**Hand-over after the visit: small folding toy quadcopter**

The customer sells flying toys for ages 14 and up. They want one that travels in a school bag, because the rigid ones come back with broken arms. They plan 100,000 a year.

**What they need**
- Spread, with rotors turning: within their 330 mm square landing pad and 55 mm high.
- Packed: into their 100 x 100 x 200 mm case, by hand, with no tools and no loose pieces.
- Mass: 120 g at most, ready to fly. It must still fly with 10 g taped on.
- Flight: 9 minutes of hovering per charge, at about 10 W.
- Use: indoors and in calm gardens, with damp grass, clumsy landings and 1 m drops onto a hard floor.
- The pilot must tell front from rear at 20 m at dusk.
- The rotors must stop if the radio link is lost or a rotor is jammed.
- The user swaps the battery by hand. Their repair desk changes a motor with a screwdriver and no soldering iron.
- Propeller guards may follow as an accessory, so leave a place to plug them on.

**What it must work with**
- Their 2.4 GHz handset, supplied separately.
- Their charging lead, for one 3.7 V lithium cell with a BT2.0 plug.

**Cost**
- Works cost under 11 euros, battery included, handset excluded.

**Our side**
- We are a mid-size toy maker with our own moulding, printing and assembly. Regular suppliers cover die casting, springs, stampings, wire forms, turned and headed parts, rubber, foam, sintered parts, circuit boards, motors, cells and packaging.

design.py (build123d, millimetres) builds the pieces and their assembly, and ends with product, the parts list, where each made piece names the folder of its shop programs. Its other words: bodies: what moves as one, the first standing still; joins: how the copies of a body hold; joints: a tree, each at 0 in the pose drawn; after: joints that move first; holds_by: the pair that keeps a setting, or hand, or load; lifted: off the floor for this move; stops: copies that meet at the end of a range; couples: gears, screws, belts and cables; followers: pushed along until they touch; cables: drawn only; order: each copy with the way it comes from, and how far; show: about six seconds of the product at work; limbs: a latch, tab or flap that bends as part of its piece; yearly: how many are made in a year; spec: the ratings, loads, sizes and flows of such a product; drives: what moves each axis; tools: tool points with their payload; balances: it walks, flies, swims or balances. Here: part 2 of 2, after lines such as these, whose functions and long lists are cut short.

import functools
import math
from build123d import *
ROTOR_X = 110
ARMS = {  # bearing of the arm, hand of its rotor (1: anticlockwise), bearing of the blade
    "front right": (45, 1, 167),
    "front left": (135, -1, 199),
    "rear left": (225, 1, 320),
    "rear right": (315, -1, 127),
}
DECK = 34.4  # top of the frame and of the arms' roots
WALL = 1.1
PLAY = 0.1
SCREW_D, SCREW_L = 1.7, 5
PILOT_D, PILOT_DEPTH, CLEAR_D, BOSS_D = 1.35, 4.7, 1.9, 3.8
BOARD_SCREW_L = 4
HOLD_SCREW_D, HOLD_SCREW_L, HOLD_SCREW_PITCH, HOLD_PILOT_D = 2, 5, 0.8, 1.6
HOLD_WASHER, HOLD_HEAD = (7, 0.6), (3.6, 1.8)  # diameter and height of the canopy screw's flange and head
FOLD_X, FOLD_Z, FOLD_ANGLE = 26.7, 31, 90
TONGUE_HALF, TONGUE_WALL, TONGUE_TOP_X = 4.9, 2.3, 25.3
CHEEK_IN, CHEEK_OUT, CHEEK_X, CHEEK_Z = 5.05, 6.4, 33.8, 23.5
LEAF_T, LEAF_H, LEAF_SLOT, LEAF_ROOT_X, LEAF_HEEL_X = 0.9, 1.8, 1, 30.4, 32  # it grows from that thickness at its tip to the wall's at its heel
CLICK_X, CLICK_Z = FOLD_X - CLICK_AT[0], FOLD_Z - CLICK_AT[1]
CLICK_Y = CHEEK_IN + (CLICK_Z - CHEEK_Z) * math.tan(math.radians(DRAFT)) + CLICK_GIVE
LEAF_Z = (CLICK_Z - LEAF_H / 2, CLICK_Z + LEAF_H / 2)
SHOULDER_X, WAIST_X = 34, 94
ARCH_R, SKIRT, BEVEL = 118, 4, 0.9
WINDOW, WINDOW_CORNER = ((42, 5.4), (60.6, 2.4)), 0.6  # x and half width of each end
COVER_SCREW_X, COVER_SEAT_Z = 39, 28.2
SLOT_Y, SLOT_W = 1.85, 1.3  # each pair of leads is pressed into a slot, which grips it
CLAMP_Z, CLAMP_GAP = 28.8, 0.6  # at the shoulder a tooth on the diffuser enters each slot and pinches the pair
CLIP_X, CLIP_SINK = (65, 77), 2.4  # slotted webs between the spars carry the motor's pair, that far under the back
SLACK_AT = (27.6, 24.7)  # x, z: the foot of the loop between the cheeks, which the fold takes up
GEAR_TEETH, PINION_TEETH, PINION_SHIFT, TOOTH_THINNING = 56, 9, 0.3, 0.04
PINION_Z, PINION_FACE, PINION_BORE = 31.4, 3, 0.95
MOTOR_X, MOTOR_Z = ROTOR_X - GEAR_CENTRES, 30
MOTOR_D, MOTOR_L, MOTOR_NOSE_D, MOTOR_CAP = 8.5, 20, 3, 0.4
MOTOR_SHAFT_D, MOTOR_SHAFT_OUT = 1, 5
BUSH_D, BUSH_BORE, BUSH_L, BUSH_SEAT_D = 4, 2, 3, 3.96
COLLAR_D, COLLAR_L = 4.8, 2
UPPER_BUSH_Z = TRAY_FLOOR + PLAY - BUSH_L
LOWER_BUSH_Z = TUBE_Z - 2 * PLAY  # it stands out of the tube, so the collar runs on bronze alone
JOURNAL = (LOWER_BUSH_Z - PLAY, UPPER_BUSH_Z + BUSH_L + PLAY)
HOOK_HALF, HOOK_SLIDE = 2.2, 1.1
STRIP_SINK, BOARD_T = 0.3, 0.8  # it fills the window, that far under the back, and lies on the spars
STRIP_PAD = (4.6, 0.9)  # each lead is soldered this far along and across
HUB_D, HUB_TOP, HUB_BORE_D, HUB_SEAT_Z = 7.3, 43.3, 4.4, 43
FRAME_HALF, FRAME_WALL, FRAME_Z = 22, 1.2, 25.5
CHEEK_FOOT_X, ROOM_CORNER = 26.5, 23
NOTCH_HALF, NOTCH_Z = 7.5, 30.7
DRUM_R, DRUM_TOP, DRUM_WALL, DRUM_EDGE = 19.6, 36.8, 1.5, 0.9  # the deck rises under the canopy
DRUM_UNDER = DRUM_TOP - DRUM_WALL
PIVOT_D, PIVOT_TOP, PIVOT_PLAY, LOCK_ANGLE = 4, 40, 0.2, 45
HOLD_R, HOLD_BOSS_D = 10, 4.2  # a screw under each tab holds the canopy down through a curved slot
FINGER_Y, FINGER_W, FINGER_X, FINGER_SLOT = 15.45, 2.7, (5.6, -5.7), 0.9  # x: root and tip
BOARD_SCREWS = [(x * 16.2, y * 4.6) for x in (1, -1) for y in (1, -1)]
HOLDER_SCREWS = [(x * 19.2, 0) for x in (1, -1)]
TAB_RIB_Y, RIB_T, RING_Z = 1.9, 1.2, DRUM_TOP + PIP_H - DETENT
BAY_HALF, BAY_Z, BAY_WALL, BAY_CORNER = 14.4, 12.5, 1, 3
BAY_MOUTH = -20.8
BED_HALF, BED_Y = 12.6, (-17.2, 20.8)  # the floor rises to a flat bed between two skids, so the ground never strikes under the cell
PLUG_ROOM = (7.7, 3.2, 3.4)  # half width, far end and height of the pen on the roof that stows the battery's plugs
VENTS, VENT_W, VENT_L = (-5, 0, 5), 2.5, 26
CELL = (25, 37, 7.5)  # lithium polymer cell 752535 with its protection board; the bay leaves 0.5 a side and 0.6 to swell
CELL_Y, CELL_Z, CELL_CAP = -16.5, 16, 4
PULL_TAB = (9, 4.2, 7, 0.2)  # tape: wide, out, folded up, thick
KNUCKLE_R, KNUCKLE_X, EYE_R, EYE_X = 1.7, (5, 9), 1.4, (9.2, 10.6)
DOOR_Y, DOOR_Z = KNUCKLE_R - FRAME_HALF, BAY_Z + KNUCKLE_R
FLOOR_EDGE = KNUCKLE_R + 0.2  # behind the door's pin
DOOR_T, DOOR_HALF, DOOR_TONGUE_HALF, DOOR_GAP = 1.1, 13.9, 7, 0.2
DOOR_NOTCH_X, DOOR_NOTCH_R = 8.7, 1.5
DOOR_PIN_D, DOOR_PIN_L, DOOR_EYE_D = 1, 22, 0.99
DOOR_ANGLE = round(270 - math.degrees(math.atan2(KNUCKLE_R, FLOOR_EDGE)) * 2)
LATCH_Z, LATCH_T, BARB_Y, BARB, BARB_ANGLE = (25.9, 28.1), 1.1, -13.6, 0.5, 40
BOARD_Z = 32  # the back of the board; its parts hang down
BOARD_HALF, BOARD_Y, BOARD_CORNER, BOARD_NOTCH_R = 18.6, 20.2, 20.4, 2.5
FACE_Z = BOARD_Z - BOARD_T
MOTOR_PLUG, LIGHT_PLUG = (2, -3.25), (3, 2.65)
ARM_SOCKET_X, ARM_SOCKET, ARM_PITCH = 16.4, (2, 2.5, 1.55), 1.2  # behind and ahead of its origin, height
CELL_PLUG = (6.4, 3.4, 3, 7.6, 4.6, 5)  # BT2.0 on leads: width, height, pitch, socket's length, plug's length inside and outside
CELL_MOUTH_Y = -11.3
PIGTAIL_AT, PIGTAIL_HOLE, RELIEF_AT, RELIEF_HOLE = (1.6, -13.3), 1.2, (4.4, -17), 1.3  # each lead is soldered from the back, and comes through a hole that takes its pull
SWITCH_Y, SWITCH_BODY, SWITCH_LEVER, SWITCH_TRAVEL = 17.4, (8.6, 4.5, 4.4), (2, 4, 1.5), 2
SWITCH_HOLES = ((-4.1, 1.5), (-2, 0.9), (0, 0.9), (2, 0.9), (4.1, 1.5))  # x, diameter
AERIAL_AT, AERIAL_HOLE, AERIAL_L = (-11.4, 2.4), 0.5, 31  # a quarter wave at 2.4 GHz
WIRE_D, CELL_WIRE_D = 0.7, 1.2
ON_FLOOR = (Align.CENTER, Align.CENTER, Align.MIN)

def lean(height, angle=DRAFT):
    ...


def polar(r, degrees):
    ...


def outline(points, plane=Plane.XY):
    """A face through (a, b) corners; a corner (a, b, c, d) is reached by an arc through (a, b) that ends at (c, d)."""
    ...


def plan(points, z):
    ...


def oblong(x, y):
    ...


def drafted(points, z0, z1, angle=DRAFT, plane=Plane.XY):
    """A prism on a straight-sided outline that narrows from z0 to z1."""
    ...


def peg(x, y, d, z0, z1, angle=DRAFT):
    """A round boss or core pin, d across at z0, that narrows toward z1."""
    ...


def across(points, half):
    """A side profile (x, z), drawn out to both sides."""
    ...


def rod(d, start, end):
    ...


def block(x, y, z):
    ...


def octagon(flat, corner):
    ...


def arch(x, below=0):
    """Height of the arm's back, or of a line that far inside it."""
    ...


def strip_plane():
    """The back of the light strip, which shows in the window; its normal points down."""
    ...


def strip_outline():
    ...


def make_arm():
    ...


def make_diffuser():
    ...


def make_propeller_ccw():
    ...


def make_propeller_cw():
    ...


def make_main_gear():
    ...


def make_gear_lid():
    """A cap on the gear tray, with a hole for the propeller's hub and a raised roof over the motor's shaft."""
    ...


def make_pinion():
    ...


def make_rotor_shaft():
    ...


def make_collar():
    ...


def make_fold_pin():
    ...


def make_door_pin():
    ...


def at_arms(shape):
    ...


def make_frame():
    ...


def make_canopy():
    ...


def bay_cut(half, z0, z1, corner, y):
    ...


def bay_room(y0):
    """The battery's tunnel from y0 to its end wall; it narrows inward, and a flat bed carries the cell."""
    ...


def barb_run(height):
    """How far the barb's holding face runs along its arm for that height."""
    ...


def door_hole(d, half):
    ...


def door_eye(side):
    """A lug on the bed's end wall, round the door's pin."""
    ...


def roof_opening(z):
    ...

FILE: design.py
@functools.cache
def make_battery_holder():
    under, edge = FRAME_Z - BAY_WALL, DOOR_Y + FLOOR_EDGE
    with BuildPart() as holder:
        add(drafted(octagon(FRAME_HALF, CHEEK_FOOT_X - 1.2), FRAME_Z, under))
        extrude(bay_cut(BAY_HALF + 0.1, BAY_Z, under, BAY_CORNER, BAY_MOUTH), FRAME_HALF - BAY_MOUTH, dir=(0, 1, 0))
        add(across([(FRAME_HALF, under), (FRAME_HALF - lean(under - BAY_Z), BAY_Z), (FRAME_HALF + 1, BAY_Z)], 20).rotate(Axis.Z, 90), mode=Mode.SUBTRACT)
        add(block((-20, 20), (-30, BAY_MOUTH), (0, DECK)), mode=Mode.SUBTRACT)
        add(bay_room(BAY_MOUTH), mode=Mode.SUBTRACT)
        add(drafted(oblong((-BED_HALF, BED_HALF), BED_Y), BAY_Z, CELL_Z - BAY_WALL - 0.3, 1), mode=Mode.SUBTRACT)

        # the side walls stand back from the door, so that finger and thumb get behind its edges
        back = outline([(-30, 0), (edge, 0), (edge, under - 2), (edge - 0.6, under - 0.6, edge - 2, under), (-30, under)], Plane.YZ.offset(-20))
        add(Solid.extrude(back, (40, 0, 0)), mode=Mode.SUBTRACT)
        add([door_eye(side) for side in (1, -1)])
        add(door_hole(DOOR_EYE_D, BAY_HALF), mode=Mode.SUBTRACT)

        # pen for the battery's plugs and leads; its side walls carry the catches of the door's snap arms
        half, far, high = PLUG_ROOM
        catch, rise = DOOR_TONGUE_HALF + 0.05, half - DOOR_TONGUE_HALF - 0.05
        inside = [(half, edge), (half, BARB_Y - 2), (catch, BARB_Y - 0.5), (catch, BARB_Y + barb_run(0.05)), (half, BARB_Y + barb_run(rise + 0.05)), (half, far)]
        pen = [*inside, *((-x, y) for x, y in reversed(inside)), (-half - WALL, edge), (-half - WALL, far + WALL), (half + WALL, far + WALL), (half + WALL, edge)]
        add(drafted(pen, FRAME_Z, FRAME_Z + high))

        # openings for the battery's leads, the door's notches and each arm's slack, vents, locating lips and screw holes
        add(at_arms(block((ROOM_CORNER + 0.6, CHEEK_FOOT_X), (-SLOT_Y - 1, SLOT_Y + 1), (under, FRAME_Z))), mode=Mode.SUBTRACT)
        add(roof_opening(under - 0.5), mode=Mode.SUBTRACT)
        add([drafted(oblong((x - VENT_W / 2, x + VENT_W / 2), (-VENT_L / 2, VENT_L / 2)), BAY_Z, CELL_Z + 0.5) for x in VENTS], mode=Mode.SUBTRACT)
        lip = FRAME_HALF - FRAME_WALL - 2 * PLAY
        add([drafted(oblong((s * (lip - 1.2), s * lip), (t * 4, t * 10)), FRAME_Z, FRAME_Z + 1.5, 3) for s in (1, -1) for t in (1, -1)])
        add([peg(x, y, CLEAR_D, under, FRAME_Z, 0) for x, y in HOLDER_SCREWS], mode=Mode.SUBTRACT)
    return holder.part


@functools.cache
def make_battery_door():
    inside, top = DOOR_T - FRAME_HALF, FRAME_Z - DOOR_GAP
    with BuildPart() as door:
        with BuildSketch(Plane.XZ.offset(FRAME_HALF)):
            with Locations((0, (top + DOOR_Z) / 2)):
                RectangleRounded(2 * DOOR_HALF, top - DOOR_Z, 2.5)
            with Locations((0, DOOR_Z)), GridLocations(sum(EYE_X), 0, 2, 1):
                Rectangle(EYE_X[1] - EYE_X[0] + 2 * DOOR_GAP, 2 * (FLOOR_EDGE + DOOR_GAP), mode=Mode.SUBTRACT)
            with Locations((0, top)):
                RectangleRounded(2 * DOOR_TONGUE_HALF, 2 * (NOTCH_Z - DOOR_GAP - top), 0.8)
        extrude(amount=-DOOR_T)
        for s in (1, -1):
            add(rod(2 * DOOR_NOTCH_R, (s * DOOR_NOTCH_X, -FRAME_HALF, top), (s * DOOR_NOTCH_X, inside, top)), mode=Mode.SUBTRACT)
            add(rod(2 * KNUCKLE_R, (s * KNUCKLE_X[0], DOOR_Y, DOOR_Z), (s * KNUCKLE_X[1], DOOR_Y, DOOR_Z)))
            add(block((s * KNUCKLE_X[0], s * KNUCKLE_X[1]), (inside, DOOR_Y), (DOOR_Z, DOOR_Z + 2 * KNUCKLE_R)))

            # snap arm, and a rib that keeps the cell home
            x, y = DOOR_TONGUE_HALF, BARB_Y + barb_run(BARB)
            arm = [(x - LATCH_T - 0.1, inside), (x + 0.05, inside), (x, BARB_Y), (x + BARB, y), (x + BARB, y + 0.15), (x - 0.1, y + 1.2), (x - LATCH_T + 0.1, y + 1.2)]
            extrude(plan([(s * a, b) for a, b in arm], LATCH_Z[0]), LATCH_Z[1] - LATCH_Z[0], dir=(0, 0, 1))
            add(drafted(oblong((s * (KNUCKLE_X[1] - PLAY), s * (KNUCKLE_X[1] + 1.4)), (CELL_Z + 2.5, CELL_Z + 5.5)), -inside, -CELL_Y + 3 * PLAY, plane=Plane.XZ))

            # rib that carries the knuckle's load up the panel
            add(drafted(oblong((s * (KNUCKLE_X[1] - 1.4), s * KNUCKLE_X[1]), (DOOR_Z, top - DOOR_NOTCH_R - 1)), -inside, -DOOR_Y - 1, plane=Plane.XZ))
        add(door_hole(DOOR_PIN_D + PLAY, BAY_HALF), mode=Mode.SUBTRACT)
    return door.part


def board_outline():
    side, end, k = BOARD_HALF, BOARD_Y, BOARD_CORNER * math.sqrt(2)
    x, y = HOLDER_SCREWS[0][0] - BOARD_NOTCH_R, math.sqrt(BOARD_NOTCH_R**2 - (HOLDER_SCREWS[0][0] - side) ** 2)
    return [(k - end, -end), (side, side - k), (side, -y), (x, 0, side, y), (side, k - side), (k - end, end),
            (end - k, end), (-side, k - side), (-side, y), (-x, 0, -side, -y), (-side, side - k), (end - k, -end)]


@functools.cache
def make_control_board():
    with BuildPart() as board:
        extrude(plan(board_outline(), 0), BOARD_T, dir=(0, 0, 1))
        with Locations(*BOARD_SCREWS):
            Hole(CLEAR_D / 2)
        for (x, y), d in ((PIGTAIL_AT, PIGTAIL_HOLE), (RELIEF_AT, RELIEF_HOLE)):
            with Locations((x, y), (-x, y)):
                Hole(d / 2)
        for at, d in [*(((x, SWITCH_Y), d) for x, d in SWITCH_HOLES), (AERIAL_AT, AERIAL_HOLE)]:
            with Locations(at):
                Hole(d / 2)
    return board.part


@functools.cache
def make_light_strip():
    with BuildPart() as strip:
        extrude(plan(strip_outline(), 0), BOARD_T, dir=(0, 0, 1))
    return strip.part


def arm_plug_body(poles, grip=0):
    """A flat plug, with the two ears that key it in its socket."""
    (behind, ahead, high), half = ARM_SOCKET, (poles * ARM_PITCH + 0.5) / 2 + grip
    return block((0.6 - behind, ahead), (-half, half), (0.3, high)) + block((0.6 - behind, 1.4 - behind), (-half - 0.25, half + 0.25), (0.3, high))


@functools.cache
def make_arm_socket(poles):
    (behind, ahead, high), half = ARM_SOCKET, (poles * ARM_PITCH + 1.8) / 2
    with BuildPart() as socket:
        add(block((-behind, ahead), (-half, half), (0, high - PLAY)))
        add(arm_plug_body(poles), mode=Mode.SUBTRACT)
    return socket.part


@functools.cache
def make_arm_plug(poles):
    with BuildPart() as plug:
        add(arm_plug_body(poles, 0.02))
    return plug.part


def cell_plug_nose(grip=0):
    """The part of the battery's plug that enters the socket, with the rib that keys it."""
    wide, high, _, _, inside, _ = CELL_PLUG
    half = wide / 2 - 0.6 + grip
    return block((-half, half), (0, inside), (0.6, high - 0.7)) + block((-0.5, 0.5), (0, inside), (high - 0.7, high - 0.35))


@functools.cache
def make_cell_socket():
    wide, high, _, long, _, _ = CELL_PLUG
    with BuildPart() as socket:
        add(block((-wide / 2, wide / 2), (0, long), (0, high)))
        add(cell_plug_nose(), mode=Mode.SUBTRACT)
    return socket.part


@functools.cache
def make_cell_plug():
    wide, high, _, _, _, outside = CELL_PLUG
    with BuildPart() as plug:
        add(cell_plug_nose(0.02))
        add(block((-wide / 2, wide / 2), (-outside, 0), (0, high)))
    return plug.part


@functools.cache
def make_switch_body():
    (long, deep, high), lever = SWITCH_BODY, SWITCH_LEVER
    with BuildPart() as body:
        Box(long, deep, high, align=ON_FLOOR)
        with Locations((0, deep / 2, high / 2)):
            Box(lever[0] + SWITCH_TRAVEL, 2, lever[2] + PLAY, mode=Mode.SUBTRACT)
        add([peg(x, 0, 0.4, 0, -BOARD_T - 0.7, 0) for x, _ in SWITCH_HOLES])
    return body.part


@functools.cache
def make_switch_lever():
    (_, deep, high), (wide, out, thick) = SWITCH_BODY, SWITCH_LEVER
    with BuildPart() as lever:
        add(block((-SWITCH_TRAVEL / 2 - wide / 2, -SWITCH_TRAVEL / 2 + wide / 2), (deep / 2 - 0.95, deep / 2 + out), ((high - thick) / 2, (high + thick) / 2)))
    return lever.part


@functools.cache
def make_battery():
    wide, long, thick = CELL
    with BuildPart() as cell:
        add(block((-wide / 2, wide / 2), (CELL_CAP, long), (0, thick)))
        fillet(cell.edges().filter_by(Axis.Y), 0.3 * thick)
        add(block((-wide / 2 + 1, wide / 2 - 1), (0, CELL_CAP), (1, thick - 1)))  # protection board under tape
        across_tab, out, up, tape = PULL_TAB
        add([block((-across_tab / 2, across_tab / 2), (-out, y), (1, 1 + z)) for y, z in ((0, tape), (tape - out, up))])
    return cell.part


@functools.cache
def make_motor_can():
    with BuildPart() as can:
        add(peg(0, 0, MOTOR_D, 0, -MOTOR_L, 0))
        fillet(can.edges().group_by(Axis.Z)[-1], 0.4)
        add(peg(0, 0, MOTOR_NOSE_D, 0, 0.5, 0))
        add(peg(0, 0, MOTOR_D - 1, -MOTOR_L, MOTOR_CAP - MOTOR_L, 0), mode=Mode.SUBTRACT)
        add(peg(0, 0, MOTOR_SHAFT_D + 0.06, 1, 2 - MOTOR_L, 0), mode=Mode.SUBTRACT)
    return can.part


@functools.cache
def make_motor_shaft():
    with BuildPart() as shaft:
        add(peg(0, 0, MOTOR_SHAFT_D, 3 - MOTOR_L, MOTOR_SHAFT_OUT, 0))
        chamfer(shaft.edges().group_by(Axis.Z)[-1], 0.1)
    return shaft.part


@functools.cache
def make_bush():
    with BuildPart() as bush:
        Cylinder(BUSH_D / 2, BUSH_L, align=ON_FLOOR)
        chamfer(bush.edges().filter_by(GeomType.CIRCLE), 0.2)
        Hole(BUSH_BORE / 2)
    return bush.part


@functools.cache
def make_tapping_screw(d, length):
    head, high = 0.95 * d, 0.83 * d
    with BuildPart() as screw:
        revolve(outline([(0, -length), (0.1 * d, -length), (d / 2, 0.8 * d - length), (d / 2, 0), (head, 0), (head, 0.45 * high),
                         (0.87 * head, 0.8 * high, 0.65 * head, high), (0, high)], Plane.XZ), Axis.Z)
        with Locations((0, 0, high)), PolarLocations(0, 2, angular_range=180):
            Box(d, 0.22 * d, 0.8 * d, mode=Mode.SUBTRACT)  # cross recess
    return screw.part


@functools.cache
def make_flange_screw():
    """It seats on a boss of the canopy, and its flange slides under the drum."""
    (flange, thick), (head, high), r = HOLD_WASHER, HOLD_HEAD, HOLD_SCREW_D / 2
    with BuildPart() as screw:
        revolve(outline([(0, -HOLD_SCREW_L), (r - 0.3, -HOLD_SCREW_L), (r, 0.4 - HOLD_SCREW_L), (r, 0), (flange / 2, 0), (flange / 2, thick), (head / 2, thick),
                         (head / 2, high - 0.4), (head / 2 - 0.5, high), (0, high)], Plane.XZ), Axis.Z)
        with Locations((0, 0, high)), PolarLocations(0, 2, angular_range=180):
            Box(HOLD_SCREW_D, 0.45, 2, mode=Mode.SUBTRACT)  # cross recess
    return screw.part


# Places
UPSIDE_DOWN = Rot(180, 0, 0)
ARM_AT = [Rot(0, 0, bearing) for bearing, _, _ in ARMS.values()]
ROTOR_AT = [Pos(*polar(ROTOR_X, bearing)) * Rot(0, 0, blade) for bearing, _, blade in ARMS.values()]
MOTOR_AT = [arm * Pos(MOTOR_X, 0, MOTOR_Z) for arm in ARM_AT]
MESH = [180 / PINION_TEETH - (blade - bearing - 180) * GEAR_TEETH / PINION_TEETH for bearing, _, blade in ARMS.values()]
BOARD_AT = Pos(0, 0, BOARD_Z) * Rot(0, 180, 0)
MOTOR_SOCKET_AT, LIGHT_SOCKET_AT = ([arm * Pos(ARM_SOCKET_X, y, FACE_Z) * UPSIDE_DOWN for arm in ARM_AT] for _, y in (MOTOR_PLUG, LIGHT_PLUG))
CELL_SOCKET_AT = Pos(0, CELL_MOUTH_Y, FRAME_Z)
SWITCH_AT = BOARD_AT * Pos(0, SWITCH_Y, BOARD_T)

if __name__ == "__main__":
    screw = make_tapping_screw(SCREW_D, SCREW_L)
    assembly = Compound(children=[
        Location() * make_frame(),  # Frame-1
        Location() * make_canopy(),  # Canopy-1
        *[Pos(*polar(HOLD_R, 90 * k), DRUM_UNDER) * UPSIDE_DOWN * make_flange_screw() for k in range(4)],  # Canopy screw
        *[at * make_arm() for at in ARM_AT],  # Arm
        *[at * Pos(FOLD_X, 0, FOLD_Z) * Rot(-90, 0, 0) * make_fold_pin() for at in ARM_AT],  # Fold pin
        *[at * make_diffuser() for at in ARM_AT],  # Diffuser
        *[at * Pos(COVER_SCREW_X, 0, COVER_SEAT_Z - 1) * UPSIDE_DOWN * screw for at in ARM_AT],  # Diffuser screw
        *[at * strip_plane()[0].location * make_light_strip() for at in ARM_AT[:2]],  # Front light strip
        *[at * strip_plane()[0].location * make_light_strip() for at in ARM_AT[2:]],  # Rear light strip
        *[at * make_motor_can() for at in MOTOR_AT],  # Motor can
        *[at * make_motor_shaft() for at in MOTOR_AT],  # Motor shaft
        *[at * Pos(0, 0, PINION_Z - MOTOR_Z) * Rot(0, 0, turn) * make_pinion() for at, turn in zip(MOTOR_AT, MESH)],  # Pinion
        *[at * Pos(ROTOR_X, 0, z) * make_bush() for z in (UPPER_BUSH_Z, LOWER_BUSH_Z) for at in ARM_AT],  # Bush
        *[at * make_rotor_shaft() for at in ROTOR_AT],  # Rotor shaft
        *[at * make_main_gear() for at in ROTOR_AT],  # Main gear
        *[at * Pos(0, 0, JOURNAL[0] - COLLAR_L) * make_collar() for at in ROTOR_AT],  # Shaft collar
        *[at * make_gear_lid() for at in ARM_AT],  # Gear lid
        ROTOR_AT[0] * make_propeller_ccw(),  # Red propeller CCW-1
        ROTOR_AT[1] * make_propeller_cw(),  # Red propeller CW-1
        ROTOR_AT[2] * make_propeller_ccw(),  # Black propeller CCW-1
        ROTOR_AT[3] * make_propeller_cw(),  # Black propeller CW-1
        *[at * Pos(0, 0, HUB_SEAT_Z) * screw for at in ROTOR_AT],  # Propeller screw
        BOARD_AT * make_control_board(),  # Control board-1
        *[Pos(x, y, FACE_Z) * UPSIDE_DOWN * make_tapping_screw(SCREW_D, BOARD_SCREW_L) for x, y in BOARD_SCREWS],  # Board screw
        *[at * make_arm_socket(MOTOR_PLUG[0]) for at in MOTOR_SOCKET_AT],  # Arm socket
        *[at * make_arm_plug(MOTOR_PLUG[0]) for at in MOTOR_SOCKET_AT],  # Arm plug
        *[at * make_arm_socket(LIGHT_PLUG[0]) for at in LIGHT_SOCKET_AT],  # Light socket
        *[at * make_arm_plug(LIGHT_PLUG[0]) for at in LIGHT_SOCKET_AT],  # Light plug
        CELL_SOCKET_AT * make_cell_socket(),  # Battery socket-1
        CELL_SOCKET_AT * make_cell_plug(),  # Battery plug-1
        SWITCH_AT * make_switch_body(),  # Switch body-1
        SWITCH_AT * make_switch_lever(),  # Switch lever-1
        Location() * make_battery_holder(),  # Battery holder-1
        *[Pos(x, y, FRAME_Z - BAY_WALL) * UPSIDE_DOWN * screw for x, y in HOLDER_SCREWS],  # Holder screw
        Pos(0, CELL_Y, CELL_Z) * make_battery(),  # Battery-1
        Location() * make_battery_door(),  # Battery door-1
        Pos(0, DOOR_Y, DOOR_Z) * Rot(0, 90, 0) * make_door_pin(),  # Door pin-1
    ])


def on_arm(k, x, y, z):
    return list(Vector(x, y, z).rotate(Axis.Z, list(ARMS.values())[k][0]))


def made(folder, material, finish):
    return {"folder": folder, "material": material, "finish": finish}


def lead(k, plug, side, colour, start):
    """One of a pair of leads in arm k: from its start it passes beside the diffuser's screw, through its slot, and in a loop under the fold pin to its plug."""
    (poles, plug_y), arm, apart = plug, f"{NAMES[k]} arm", side * WIRE_D / 2
    y, pole = math.copysign(SLOT_Y, plug_y) + apart, plug_y + side * (poles - 1) * ARM_PITCH / 2
    mouth, level = ARM_SOCKET_X + ARM_SOCKET[1], FACE_Z - ARM_SOCKET[2] + 0.6
    way = [*((arm, p, d) for p, d in start),
           (arm, (COVER_SCREW_X, math.copysign(BOSS_D / 2 + WIRE_D + PLAY, plug_y) + apart, CLAMP_Z + 0.6), (-1, 0, -0.2)),
           (arm, (SHOULDER_X + WALL + 0.3, y, CLAMP_Z), (-1, 0, 0)),
           (arm, (CHEEK_X - 1, y, CLAMP_Z), (-1, 0, 0)),
           ("body", (SLACK_AT[0], y, SLACK_AT[1]), (-1, 0, 0)),
           ("body", (mouth + 3.8, (y + pole) / 2, (level + SLACK_AT[1]) / 2 + 0.3), (-0.6, (pole - y) / 6, 1)),
           ("body", (mouth, pole, level), (-1, 0, 0))]
    return {"d": WIRE_D, "finish": f"{colour} plastic", "through": [[body, on_arm(k, *p), on_arm(k, *d)] for body, p, d in way]}


def motor_lead(k, side, colour):
    """Out of the can's end, round in the foot, and up between the spars, through the slotted webs and under the light strip."""
    y, cap = side * WIRE_D / 2, MOTOR_Z - MOTOR_L + MOTOR_CAP
    under_back = lambda x, below: ((x, y, arch(x, below)), (-1, 0, arch(x - 1, below) - arch(x, below)))
    clips = [under_back(x, CLIP_SINK + WIRE_D) for x in reversed(CLIP_X)]
    return lead(k, MOTOR_PLUG, side, colour, [((MOTOR_X + 0.8, side * 0.9, cap), (0, 0, -1)), ((MOTOR_X - 2, y, cap - 3), (-1, 0, 0)), ((MOTOR_X - 5.4, y, cap - 0.7), (-1, 0, 1.3)),
                                              *clips, under_back(WINDOW[0][0] + 6, SKIRT)])


def light_lead(k, side, colour):
    seat = strip_plane()[0]
    pad = seat.from_local_coords((STRIP_PAD[0], -side * STRIP_PAD[1], BOARD_T + WIRE_D / 2))
    return lead(k, LIGHT_PLUG, side, colour, [(tuple(pad), (-1, 0.2, -0.2))])


def cell_lead(side, colour):
    """From the cell's corner across the gap behind the door, and up to the plug; the two cross one behind the other."""
    _, high, pitch, _, _, outside = CELL_PLUG
    y, z = CELL_Y - 2.6 - side * 0.65, CELL_Z + 2.8
    return {"d": CELL_WIRE_D, "finish": f"{colour} plastic", "through": [
        ["body", [-side * 7, CELL_Y, z], [side * 0.6, -1, 0]], ["body", [-side * 2, y, z], [side, 0, 0]], ["body", [side * 3.5, CELL_Y - 3.2, z + 4.4], [0, 0, 1]],
        ["body", [side * pitch / 2, CELL_MOUTH_Y - outside, FRAME_Z + high / 2], [0, 1, 0]]]}


def pigtail(side, colour):
    """Over the board's back and down through its hole; the 30 mm beyond lie beside the plugs and turn into the socket, which so draws out 20 mm past the door."""
    _, high, pitch, long, _, _ = CELL_PLUG
    (x0, y0), (x1, y1), z, rear = PIGTAIL_AT, RELIEF_AT, FRAME_Z + high / 2, CELL_MOUTH_Y + long
    bend = 3.1 * CELL_WIRE_D
    way = [((x0, y0, BOARD_Z), (0, 0, 1)), (((x0 + x1) / 2, (y0 + y1) / 2, BOARD_Z + 1.9), (x1 - x0, y1 - y0, 0)), ((x1, y1, BOARD_Z), (0, 0, -1)), ((x1, y1, FACE_Z), (0, 0, -1)),
           ((x1, y1 + FACE_Z - z, z), (0, 1, 0)), ((2 * bend - pitch / 2, rear + 1, z), (0, 1, 0)), ((bend - pitch / 2, rear + 1 + bend, z + side * 0.8), (-1, 0, 0)), ((-pitch / 2, rear, z), (0, -1, 0))]
    return {"d": CELL_WIRE_D, "finish": f"{colour} plastic", "through": [["body", [side * p[0], *p[1:]], [side * d[0], *d[1:]]] for p, d in way]}


def aerial():
    """Down from the board, and on the battery holder's roof round the end of the pen."""
    x, y, low = -AERIAL_AT[0], AERIAL_AT[1], FRAME_Z + AERIAL_HOLE / 2
    bend = FACE_Z - low
    return {"d": AERIAL_HOLE, "finish": "white plastic", "through": [
        ["body", [x, y, FACE_Z], [0, 0, -1]], ["body", [x, y + bend, low], [0, 1, 0]], ["body", [x - bend, y + 2 * bend, low], [-1, 0, 0]],
        ["body", [x - AERIAL_L + (math.pi - 1) * bend, y + 2 * bend, low], [-1, 0, 0]]]}


NAMES = list(ARMS)
EACH = list(enumerate(NAMES))
PROPELLERS = ["Red propeller CCW-1", "Red propeller CW-1", "Black propeller CCW-1", "Black propeller CW-1"]
STRIPS = ["Front light strip-1", "Front light strip-2", "Rear light strip-1", "Rear light strip-2"]
HANDS = [hand for _, hand, _ in ARMS.values()]
ALONG_BLADE = [(bearing - blade + 90) % 180 - 90 for bearing, _, blade in ARMS.values()]
MOTOR = "coreless motor 8.5 x 20, shaft 1, 3.7 V, 46000 rpm"
SWITCH = "miniature side-lever switch for boards, one pole, 2 mm travel, 0.1 A"
SCREW = {"bought": f"TAPPING {SCREW_D}x{SCREW_L}", "finish": "nickel"}
UP, DOWN = [0, 0, 1], [0, 0, -1]
LATCH_GIVE = 3.4


def copies(name, count=4):
    return [f"{name}-{k + 1}" for k in range(count)]


SOCKETS, PLUGS = ([*copies(f"Arm {half}"), *copies(f"Light {half}")] for half in ("socket", "plug"))


def corners(a, b):
    return [[f(pair) for pair in zip(a, b)] for f in (min, max)]


def spin(turns):
    """Each rotor turned its own way, and stopped with its blades along the arm."""
    return {f"{name} rotor": HANDS[k] * (HANDS[k] * ALONG_BLADE[k] + 360 * turns) for k, name in EACH}


def arm_steps(k):
    n = k + 1
    return [
        {"group": f"motor {n}", "steps": [{"put": [f"Motor can-{n}", f"Motor shaft-{n}"]}, {"put": [f"Pinion-{n}"], "from": UP, "travel": 6}]},
        {"group": f"gear {n}", "steps": [{"put": [f"Rotor shaft-{n}"]}, {"put": [f"Main gear-{n}"], "from": UP, "travel": 8}]},
        {"group": f"arm {n}", "steps": [
            {"put": [f"Arm-{n}"]},
            {"put": [f"Bush-{n}"], "from": UP, "travel": 8},
            {"put": [f"Bush-{n + 4}"], "from": DOWN, "travel": 12},
            {"put": [f"@motor {n}"], "from": DOWN, "travel": 32},
            {"put": [f"@gear {n}"], "from": UP, "travel": 25},
            {"put": [f"Shaft collar-{n}"], "from": DOWN, "travel": 12},
            {"put": [f"Gear lid-{n}"], "from": UP, "travel": 12},
            {"put": [STRIPS[k]], "from": UP, "travel": 8},
            {"put": [f"Diffuser-{n}"], "path": [on_arm(k, -HOOK_SLIDE, 0, 0), [0, 0, -30]]},
            {"put": [f"Diffuser screw-{n}"], "from": DOWN, "travel": 12}]},
        {"put": [f"@arm {n}"], "path": [on_arm(k, PLAY, 0, 2), [0, 0, 14]]},  # its two plugs hang down through the open fork, and its pips slide down the inner grooves
        {"put": [f"Fold pin-{n}"], "from": on_arm(k, 0, 1, 0), "travel": 15},
    ]


product = {
    "name": "Folding toy quadcopter",
    "yearly": 100000,
    "pieces": {
        "Frame": made("frame", "ABS", "#26282a plastic"),
        "Canopy": made("canopy", "ABS", "#e01820 plastic"),
        "Arm": made("arm", "ABS", "#26282a plastic"),
        "Diffuser": made("diffuser", "PP", "#f4f3ee plastic"),
        "Battery holder": made("battery_holder", "ABS", "#26282a plastic"),
        "Battery door": made("battery_door", "ABS", "#26282a plastic"),
        "Red propeller CCW": made("propeller_ccw", "PP", "#f5382e plastic"),
        "Red propeller CW": made("propeller_cw", "PP", "#f5382e plastic"),
        "Black propeller CCW": made("propeller_ccw", "PP", "#35383a plastic"),
        "Black propeller CW": made("propeller_cw", "PP", "#35383a plastic"),
        "Main gear": made("main_gear", "acetal (POM)", "#efeeea plastic"),
        "Pinion": made("pinion", "PA6", "#efeeea plastic"),
        "Shaft collar": made("shaft_collar", "acetal (POM)", "#efeeea plastic"),
        "Gear lid": made("gear_lid", "PP", "#26282a plastic"),
        "Rotor shaft": made("rotor_shaft", "stainless steel 304", "stainless steel"),
        "Fold pin": made("fold_pin", "stainless steel 304", "stainless steel"),
        "Door pin": made("door_pin", "stainless steel 304", "stainless steel"),
        "Control board": made("control_board", "FR4", "green"),
        "Front light strip": made("front_light_strip", "FR4", "white"),
        "Rear light strip": made("rear_light_strip", "FR4", "white"),
        "Motor can": {"bought": MOTOR, "material": "steel, nickel plated", "finish": "nickel", "grams": 5.47},
        "Motor shaft": {"bought": MOTOR, "material": "stainless steel", "finish": "steel", "grams": 0.18},

        "Bush": {"bought": "sintered bronze bush 2 x 4 x 3, oil filled", "material": "sintered bronze", "finish": "bronze", "grams": 0.2},
        "Battery": {"bought": "lithium polymer cell 752535, 3.7 V 500 mAh 25C, with 10 A protection board, thermistor and pull tab", "material": "cell in aluminium foil", "finish": "aluminium", "grams": 13},
        "Battery socket": {"bought": "BT2.0 socket on a pigtail, 2 poles, 9 A", "material": "PA6", "finish": "white plastic", "grams": 0.15},
        "Battery plug": {"bought": "BT2.0 plug, 2 poles, 9 A", "material": "PA6", "finish": "white plastic", "grams": 0.1},
        "Arm socket": {"bought": "Pico-EZmate socket 78171-0002, 2 poles, 2.5 A", "material": "PA6", "finish": "black plastic", "grams": 0.04},
        "Arm plug": {"bought": "Pico-EZmate plug 78172-0002, 2 poles, 2.5 A on 28 AWG", "material": "PA6", "finish": "black plastic", "grams": 0.03},
        "Light socket": {"bought": "Pico-EZmate socket 78171-0003, 3 poles, 2 A", "material": "PA6", "finish": "black plastic", "grams": 0.05},
        "Light plug": {"bought": "Pico-EZmate plug 78172-0003, 3 poles, 2 A on 28 AWG", "material": "PA6", "finish": "black plastic", "grams": 0.04},
        "Switch body": {"bought": SWITCH, "material": "zinc steel", "finish": "zinc steel", "grams": 0.37},
        "Switch lever": {"bought": SWITCH, "material": "pom", "finish": "black plastic", "grams": 0.04},
        "Canopy screw": {"bought": f"flange-head screw for plastics {HOLD_SCREW_D} x {HOLD_SCREW_L}, flange {HOLD_WASHER[0]}", "material": "mild steel", "finish": "nickel",
                         "threads": [{"male": True, "d": HOLD_SCREW_D, "pitch": -HOLD_SCREW_PITCH, "from": [0, 0, 0], "to": [0, 0, -HOLD_SCREW_L]}]},
        "Propeller screw": SCREW,
        "Diffuser screw": SCREW,
        "Board screw": {"bought": f"TAPPING {SCREW_D}x{BOARD_SCREW_L}", "finish": "nickel"},
        "Holder screw": SCREW,
    },
    "bodies": {
        "body": ["Frame-1"],
        "canopy": ["Canopy-1", *copies("Canopy screw")],
        "door": ["Battery door-1"],
        "switch": ["Switch lever-1"],
        **{f"{name} arm": [STRIPS[k], f"Bush-{k + 5}", *(f"{piece}-{k + 1}" for piece in ("Arm", "Diffuser", "Diffuser screw", "Motor can", "Bush", "Gear lid"))] for k, name in EACH},
        **{f"{name} rotor": [PROPELLERS[k], *(f"{piece}-{k + 1}" for piece in ("Main gear", "Rotor shaft", "Shaft collar", "Propeller screw"))] for k, name in EACH},
        **{f"{name} motor": [f"Motor shaft-{k + 1}", f"Pinion-{k + 1}"] for k, name in EACH},
    },
    "joins": [
        *([f"{a}-{k + 1}", f"{b}-{k + 1}", "press"] for k, _ in EACH for a, b in (
            ("Motor can", "Arm"), ("Bush", "Arm"), ("Gear lid", "Arm"), ("Pinion", "Motor shaft"), ("Main gear", "Rotor shaft"), ("Shaft collar", "Rotor shaft"))),
        *([f"Bush-{k + 5}", f"Arm-{k + 1}", "press"] for k, _ in EACH),
        *([pin, "Frame-1", "press"] for pin in copies("Fold pin")),
        *([STRIPS[k], f"Arm-{k + 1}", "glue"] for k, _ in EACH),
        *([part, "Control board-1", "solder"] for part in (*SOCKETS, "Switch body-1")),
        ["Door pin-1", "Battery holder-1", "press"],
        *([plug, socket, "press"] for plug, socket in zip([*PLUGS, "Battery plug-1"], [*SOCKETS, "Battery socket-1"])),
        ["Battery socket-1", "Battery holder-1", "rests"],
    ],
    "joints": [
        {"name": "lock", "type": "hinge", "on": "body", "moves": "canopy", "at": [0, 0, (RING_Z + PIVOT_TOP) / 2], "axis": UP, "range": [0, LOCK_ANGLE], "holds_by": ["detent 1", "Canopy-1"]},
        *({"name": f"{name} fold", "type": "hinge", "on": "body", "moves": f"{name} arm", "at": on_arm(k, FOLD_X, 0, FOLD_Z), "axis": on_arm(k, 0, -1, 0),
           "range": [0, FOLD_ANGLE], "holds_by": [f"{name} leaf 1", "Frame-1"], "lifted": True} for k, name in EACH),  # both pips hold it, and in flight the canopy's tab holds it
        *({"name": f"{name} rotor", "type": "hinge", "on": f"{name} arm", "moves": f"{name} rotor", "at": on_arm(k, ROTOR_X, 0, UPPER_BUSH_Z), "axis": UP} for k, name in EACH),
        *({"name": f"{name} motor", "type": "hinge", "on": f"{name} arm", "moves": f"{name} motor", "at": on_arm(k, MOTOR_X, 0, MOTOR_Z), "axis": UP} for k, name in EACH),
        {"name": "door", "type": "hinge", "on": "body", "moves": "door", "at": [0, DOOR_Y, DOOR_Z], "axis": [1, 0, 0], "range": [0, DOOR_ANGLE],
         "after": {"latch 1": LATCH_GIVE, "latch 2": LATCH_GIVE}, "holds_by": ["latch 1", "Battery holder-1"], "lifted": True},
        {"name": "switch", "type": "slide", "on": "body", "moves": "switch", "at": [0, SWITCH_Y, FACE_Z - SWITCH_BODY[2] / 2], "axis": [-1, 0, 0], "range": [0, SWITCH_TRAVEL],
         "holds_by": ["Switch lever-1", "Switch body-1"]},
    ],
    "limbs": [
        *({"name": f"detent {n}", "of": "Frame-1", "at": [s * FINGER_X[0], s * FINGER_Y, DRUM_TOP - DRUM_WALL / 2], "axis": [0, -s, 0], "range": [0, 3.6],
           "box": corners((s * FINGER_X[0], s * (FINGER_Y - FINGER_W / 2 - 0.2), DRUM_UNDER - 0.1), (s * (FINGER_X[1] - 0.2), s * (FINGER_Y + FINGER_W / 2 + 0.2), DRUM_TOP + 2))} for n, s in ((1, 1), (2, -1))),
        *({"name": f"latch {n}", "of": "Battery door-1", "at": [s * (DOOR_TONGUE_HALF - LATCH_T / 2), DOOR_T - FRAME_HALF, LATCH_Z[0]], "axis": [0, 0, s], "range": [0, LATCH_GIVE + 0.2],
           "box": corners((s * (DOOR_TONGUE_HALF - 2), DOOR_T - FRAME_HALF + PLAY, LATCH_Z[0] - 0.5), (s * (DOOR_TONGUE_HALF + 1), BARB_Y + 3, LATCH_Z[1] + 0.5))} for n, s in ((1, 1), (2, -1))),
        *({"name": f"{name} leaf {n}", "of": f"Arm-{k + 1}", "at": on_arm(k, LEAF_ROOT_X - LEAF_SLOT / 2, s * (TONGUE_HALF - LEAF_T), CLICK_Z), "axis": [0, 0, s], "range": [0, 3.3],
           "box": corners((CLICK_X - LEAF_H, s * (TONGUE_HALF - TONGUE_WALL), LEAF_Z[0] - PLAY), (LEAF_ROOT_X - LEAF_SLOT / 2, s * (CLICK_Y + PLAY), LEAF_Z[1] + PLAY))} for k, name in EACH for n, s in ((1, 1), (2, -1))),
    ],
    "followers": [
        *({"joint": f"detent {n}", "between": [f"detent {n}", "Canopy-1"], "toward": -1} for n in (1, 2)),
        *({"joint": f"{name} leaf {n}", "between": [f"{name} leaf {n}", "Frame-1"], "toward": -1} for name in NAMES for n in (1, 2)),
    ],
    "stops": [
        *({"joint": "lock", "at": end, "between": ["Canopy-1", "Frame-1"]} for end in (0, LOCK_ANGLE)),
        *({"joint": f"{name} fold", "at": end, "between": [f"Arm-{k + 1}", "Frame-1"]} for k, name in EACH for end in (0, FOLD_ANGLE)),
        *({"joint": "door", "at": end, "between": ["Battery door-1", "Battery holder-1"]} for end in (0, DOOR_ANGLE)),
    ],
    "couples": [{"follows": f"{name} motor", "drive": f"{name} rotor", "ratio": -GEAR_TEETH / PINION_TEETH, "between": [f"Pinion-{k + 1}", f"Main gear-{k + 1}"]} for k, name in EACH],
    # The motor gives 0.8 mN m at 1.2 A and 1.45 mN m at 2 A; through 6.2 to 1 at 90% that is 4.5 and 8 mN m.
    # A rotor hovers at 3550 rpm and 3.8 mN m; a full cell takes it to 5000 rpm, where the four lift twice the weight.
    "drives": [{"joint": f"{name} rotor", "by": [f"Motor can-{k + 1}", f"Motor shaft-{k + 1}"], "rated": 0.0045, "peak": 0.008, "speed": 30000, "brake": False} for k, name in EACH],
    "tools": [{"on": "Battery holder-1", "at": [0, 0, BAY_Z], "payload_kg": 0.01}],
    "balances": True,
    # Rails: VBAT, 3.7 V (4.2 V full) from the cell by its 1.2 mm leads, the BT2.0 plugs and the pigtail to J5, 2.9 A hovering and 8.2 A at the limit, on planes of the board;
    #   VSW, the same behind the slide switch, 30 mA; +3V0 from regulator U4, 25 mA, for controller U1, inertial sensor U2 and radio U3.
    # Motors: front right Q1 and J1, front left Q2 and J2, rear left Q3 and J3, rear right Q4 and J4, each by its own two-pole plug and 0.7 mm leads.
    #   A blocked motor would draw 4.5 A or more. U1 reads each one's shunt, R11 to R14, in every pulse and cuts its duty back to hold 2 A,
    #   which keeps the plugs under their 2.5 A and 9 A and the cell under its 10 A; a motor at that limit on less than half duty for 0.3 s is jammed, and all four stop.
    # Lights: all four strips on Q5, by J6 to J9 and their own 0.7 mm leads, 28 mA each. The radio has a wire aerial.
    # There are no brakes, encoders, fans or stop button: with the switch off or the radio lost, resistors hold every gate low.
    "cables": [
        *(motor_lead(k, side, colour) for k, _ in EACH for side, colour in zip((-1, 1), ("red", "blue") if HANDS[k] > 0 else ("white", "black"))),
        *(light_lead(k, side, colour) for k, _ in EACH for side, colour in ((-1, "orange"), (1, "grey"))),
        cell_lead(-1, "red"), cell_lead(1, "black"), pigtail(1, "red"), pigtail(-1, "black"),
        aerial(),
    ],
    "order": [
        {"put": ["Frame-1"]},
        {"put": ["Canopy-1"], "from": UP, "travel": 10},
        {"put": copies("Canopy screw"), "from": DOWN, "travel": 20},
        *(step for k, _ in EACH for step in arm_steps(k)),
        {"group": "board", "steps": [
            {"put": ["Control board-1"]},
            {"put": SOCKETS, "from": DOWN, "travel": 5},
            {"put": ["Switch body-1", "Switch lever-1"], "from": DOWN, "travel": 5}]},
        {"put": ["@board"], "from": DOWN, "travel": 12},
        {"put": copies("Board screw"), "from": DOWN, "travel": 15},
        {"put": PLUGS, "from": DOWN, "travel": 12},  # they hang on the arms' leads, and are pressed straight in
        {"put": ["Battery holder-1"], "from": DOWN, "travel": 12},
        {"put": copies("Holder screw", 2), "from": DOWN, "travel": 18},
        {"put": ["Battery-1"], "from": [0, -1, 0], "travel": 50},
        {"group": "battery plugs", "steps": [{"put": ["Battery socket-1"]}, {"put": ["Battery plug-1"], "from": [0, -1, 0], "travel": 8}]},
        {"put": ["@battery plugs"], "from": [0, -1, 0], "travel": 20},
        {"put": ["Battery door-1"], "from": [0, -1, 0], "travel": 15},
        {"put": ["Door pin-1"], "from": [1, 0, 0], "travel": 28},
        {"put": PROPELLERS, "from": UP, "travel": 12},
        {"put": copies("Propeller screw"), "from": UP, "travel": 10},
    ],
    "show": [
        {"move": {"lock": LOCK_ANGLE, "switch": SWITCH_TRAVEL}, "seconds": 0.7},
        {"light": True, "seconds": 0.3},
        {"move": spin(5), "seconds": 2.5, "steady": True},
        {"move": {"lock": 0, "switch": 0}, "seconds": 0.6},
        {"move": {f"{name} fold": FOLD_ANGLE for name in NAMES}, "seconds": 1.3},
        {"move": {f"{name} fold": 0 for name in NAMES}, "seconds": 1.1},
    ],
    "spec": {"grams": 90, "volts": 3.7, "watts": 10, "run_hours": 0.15},
}
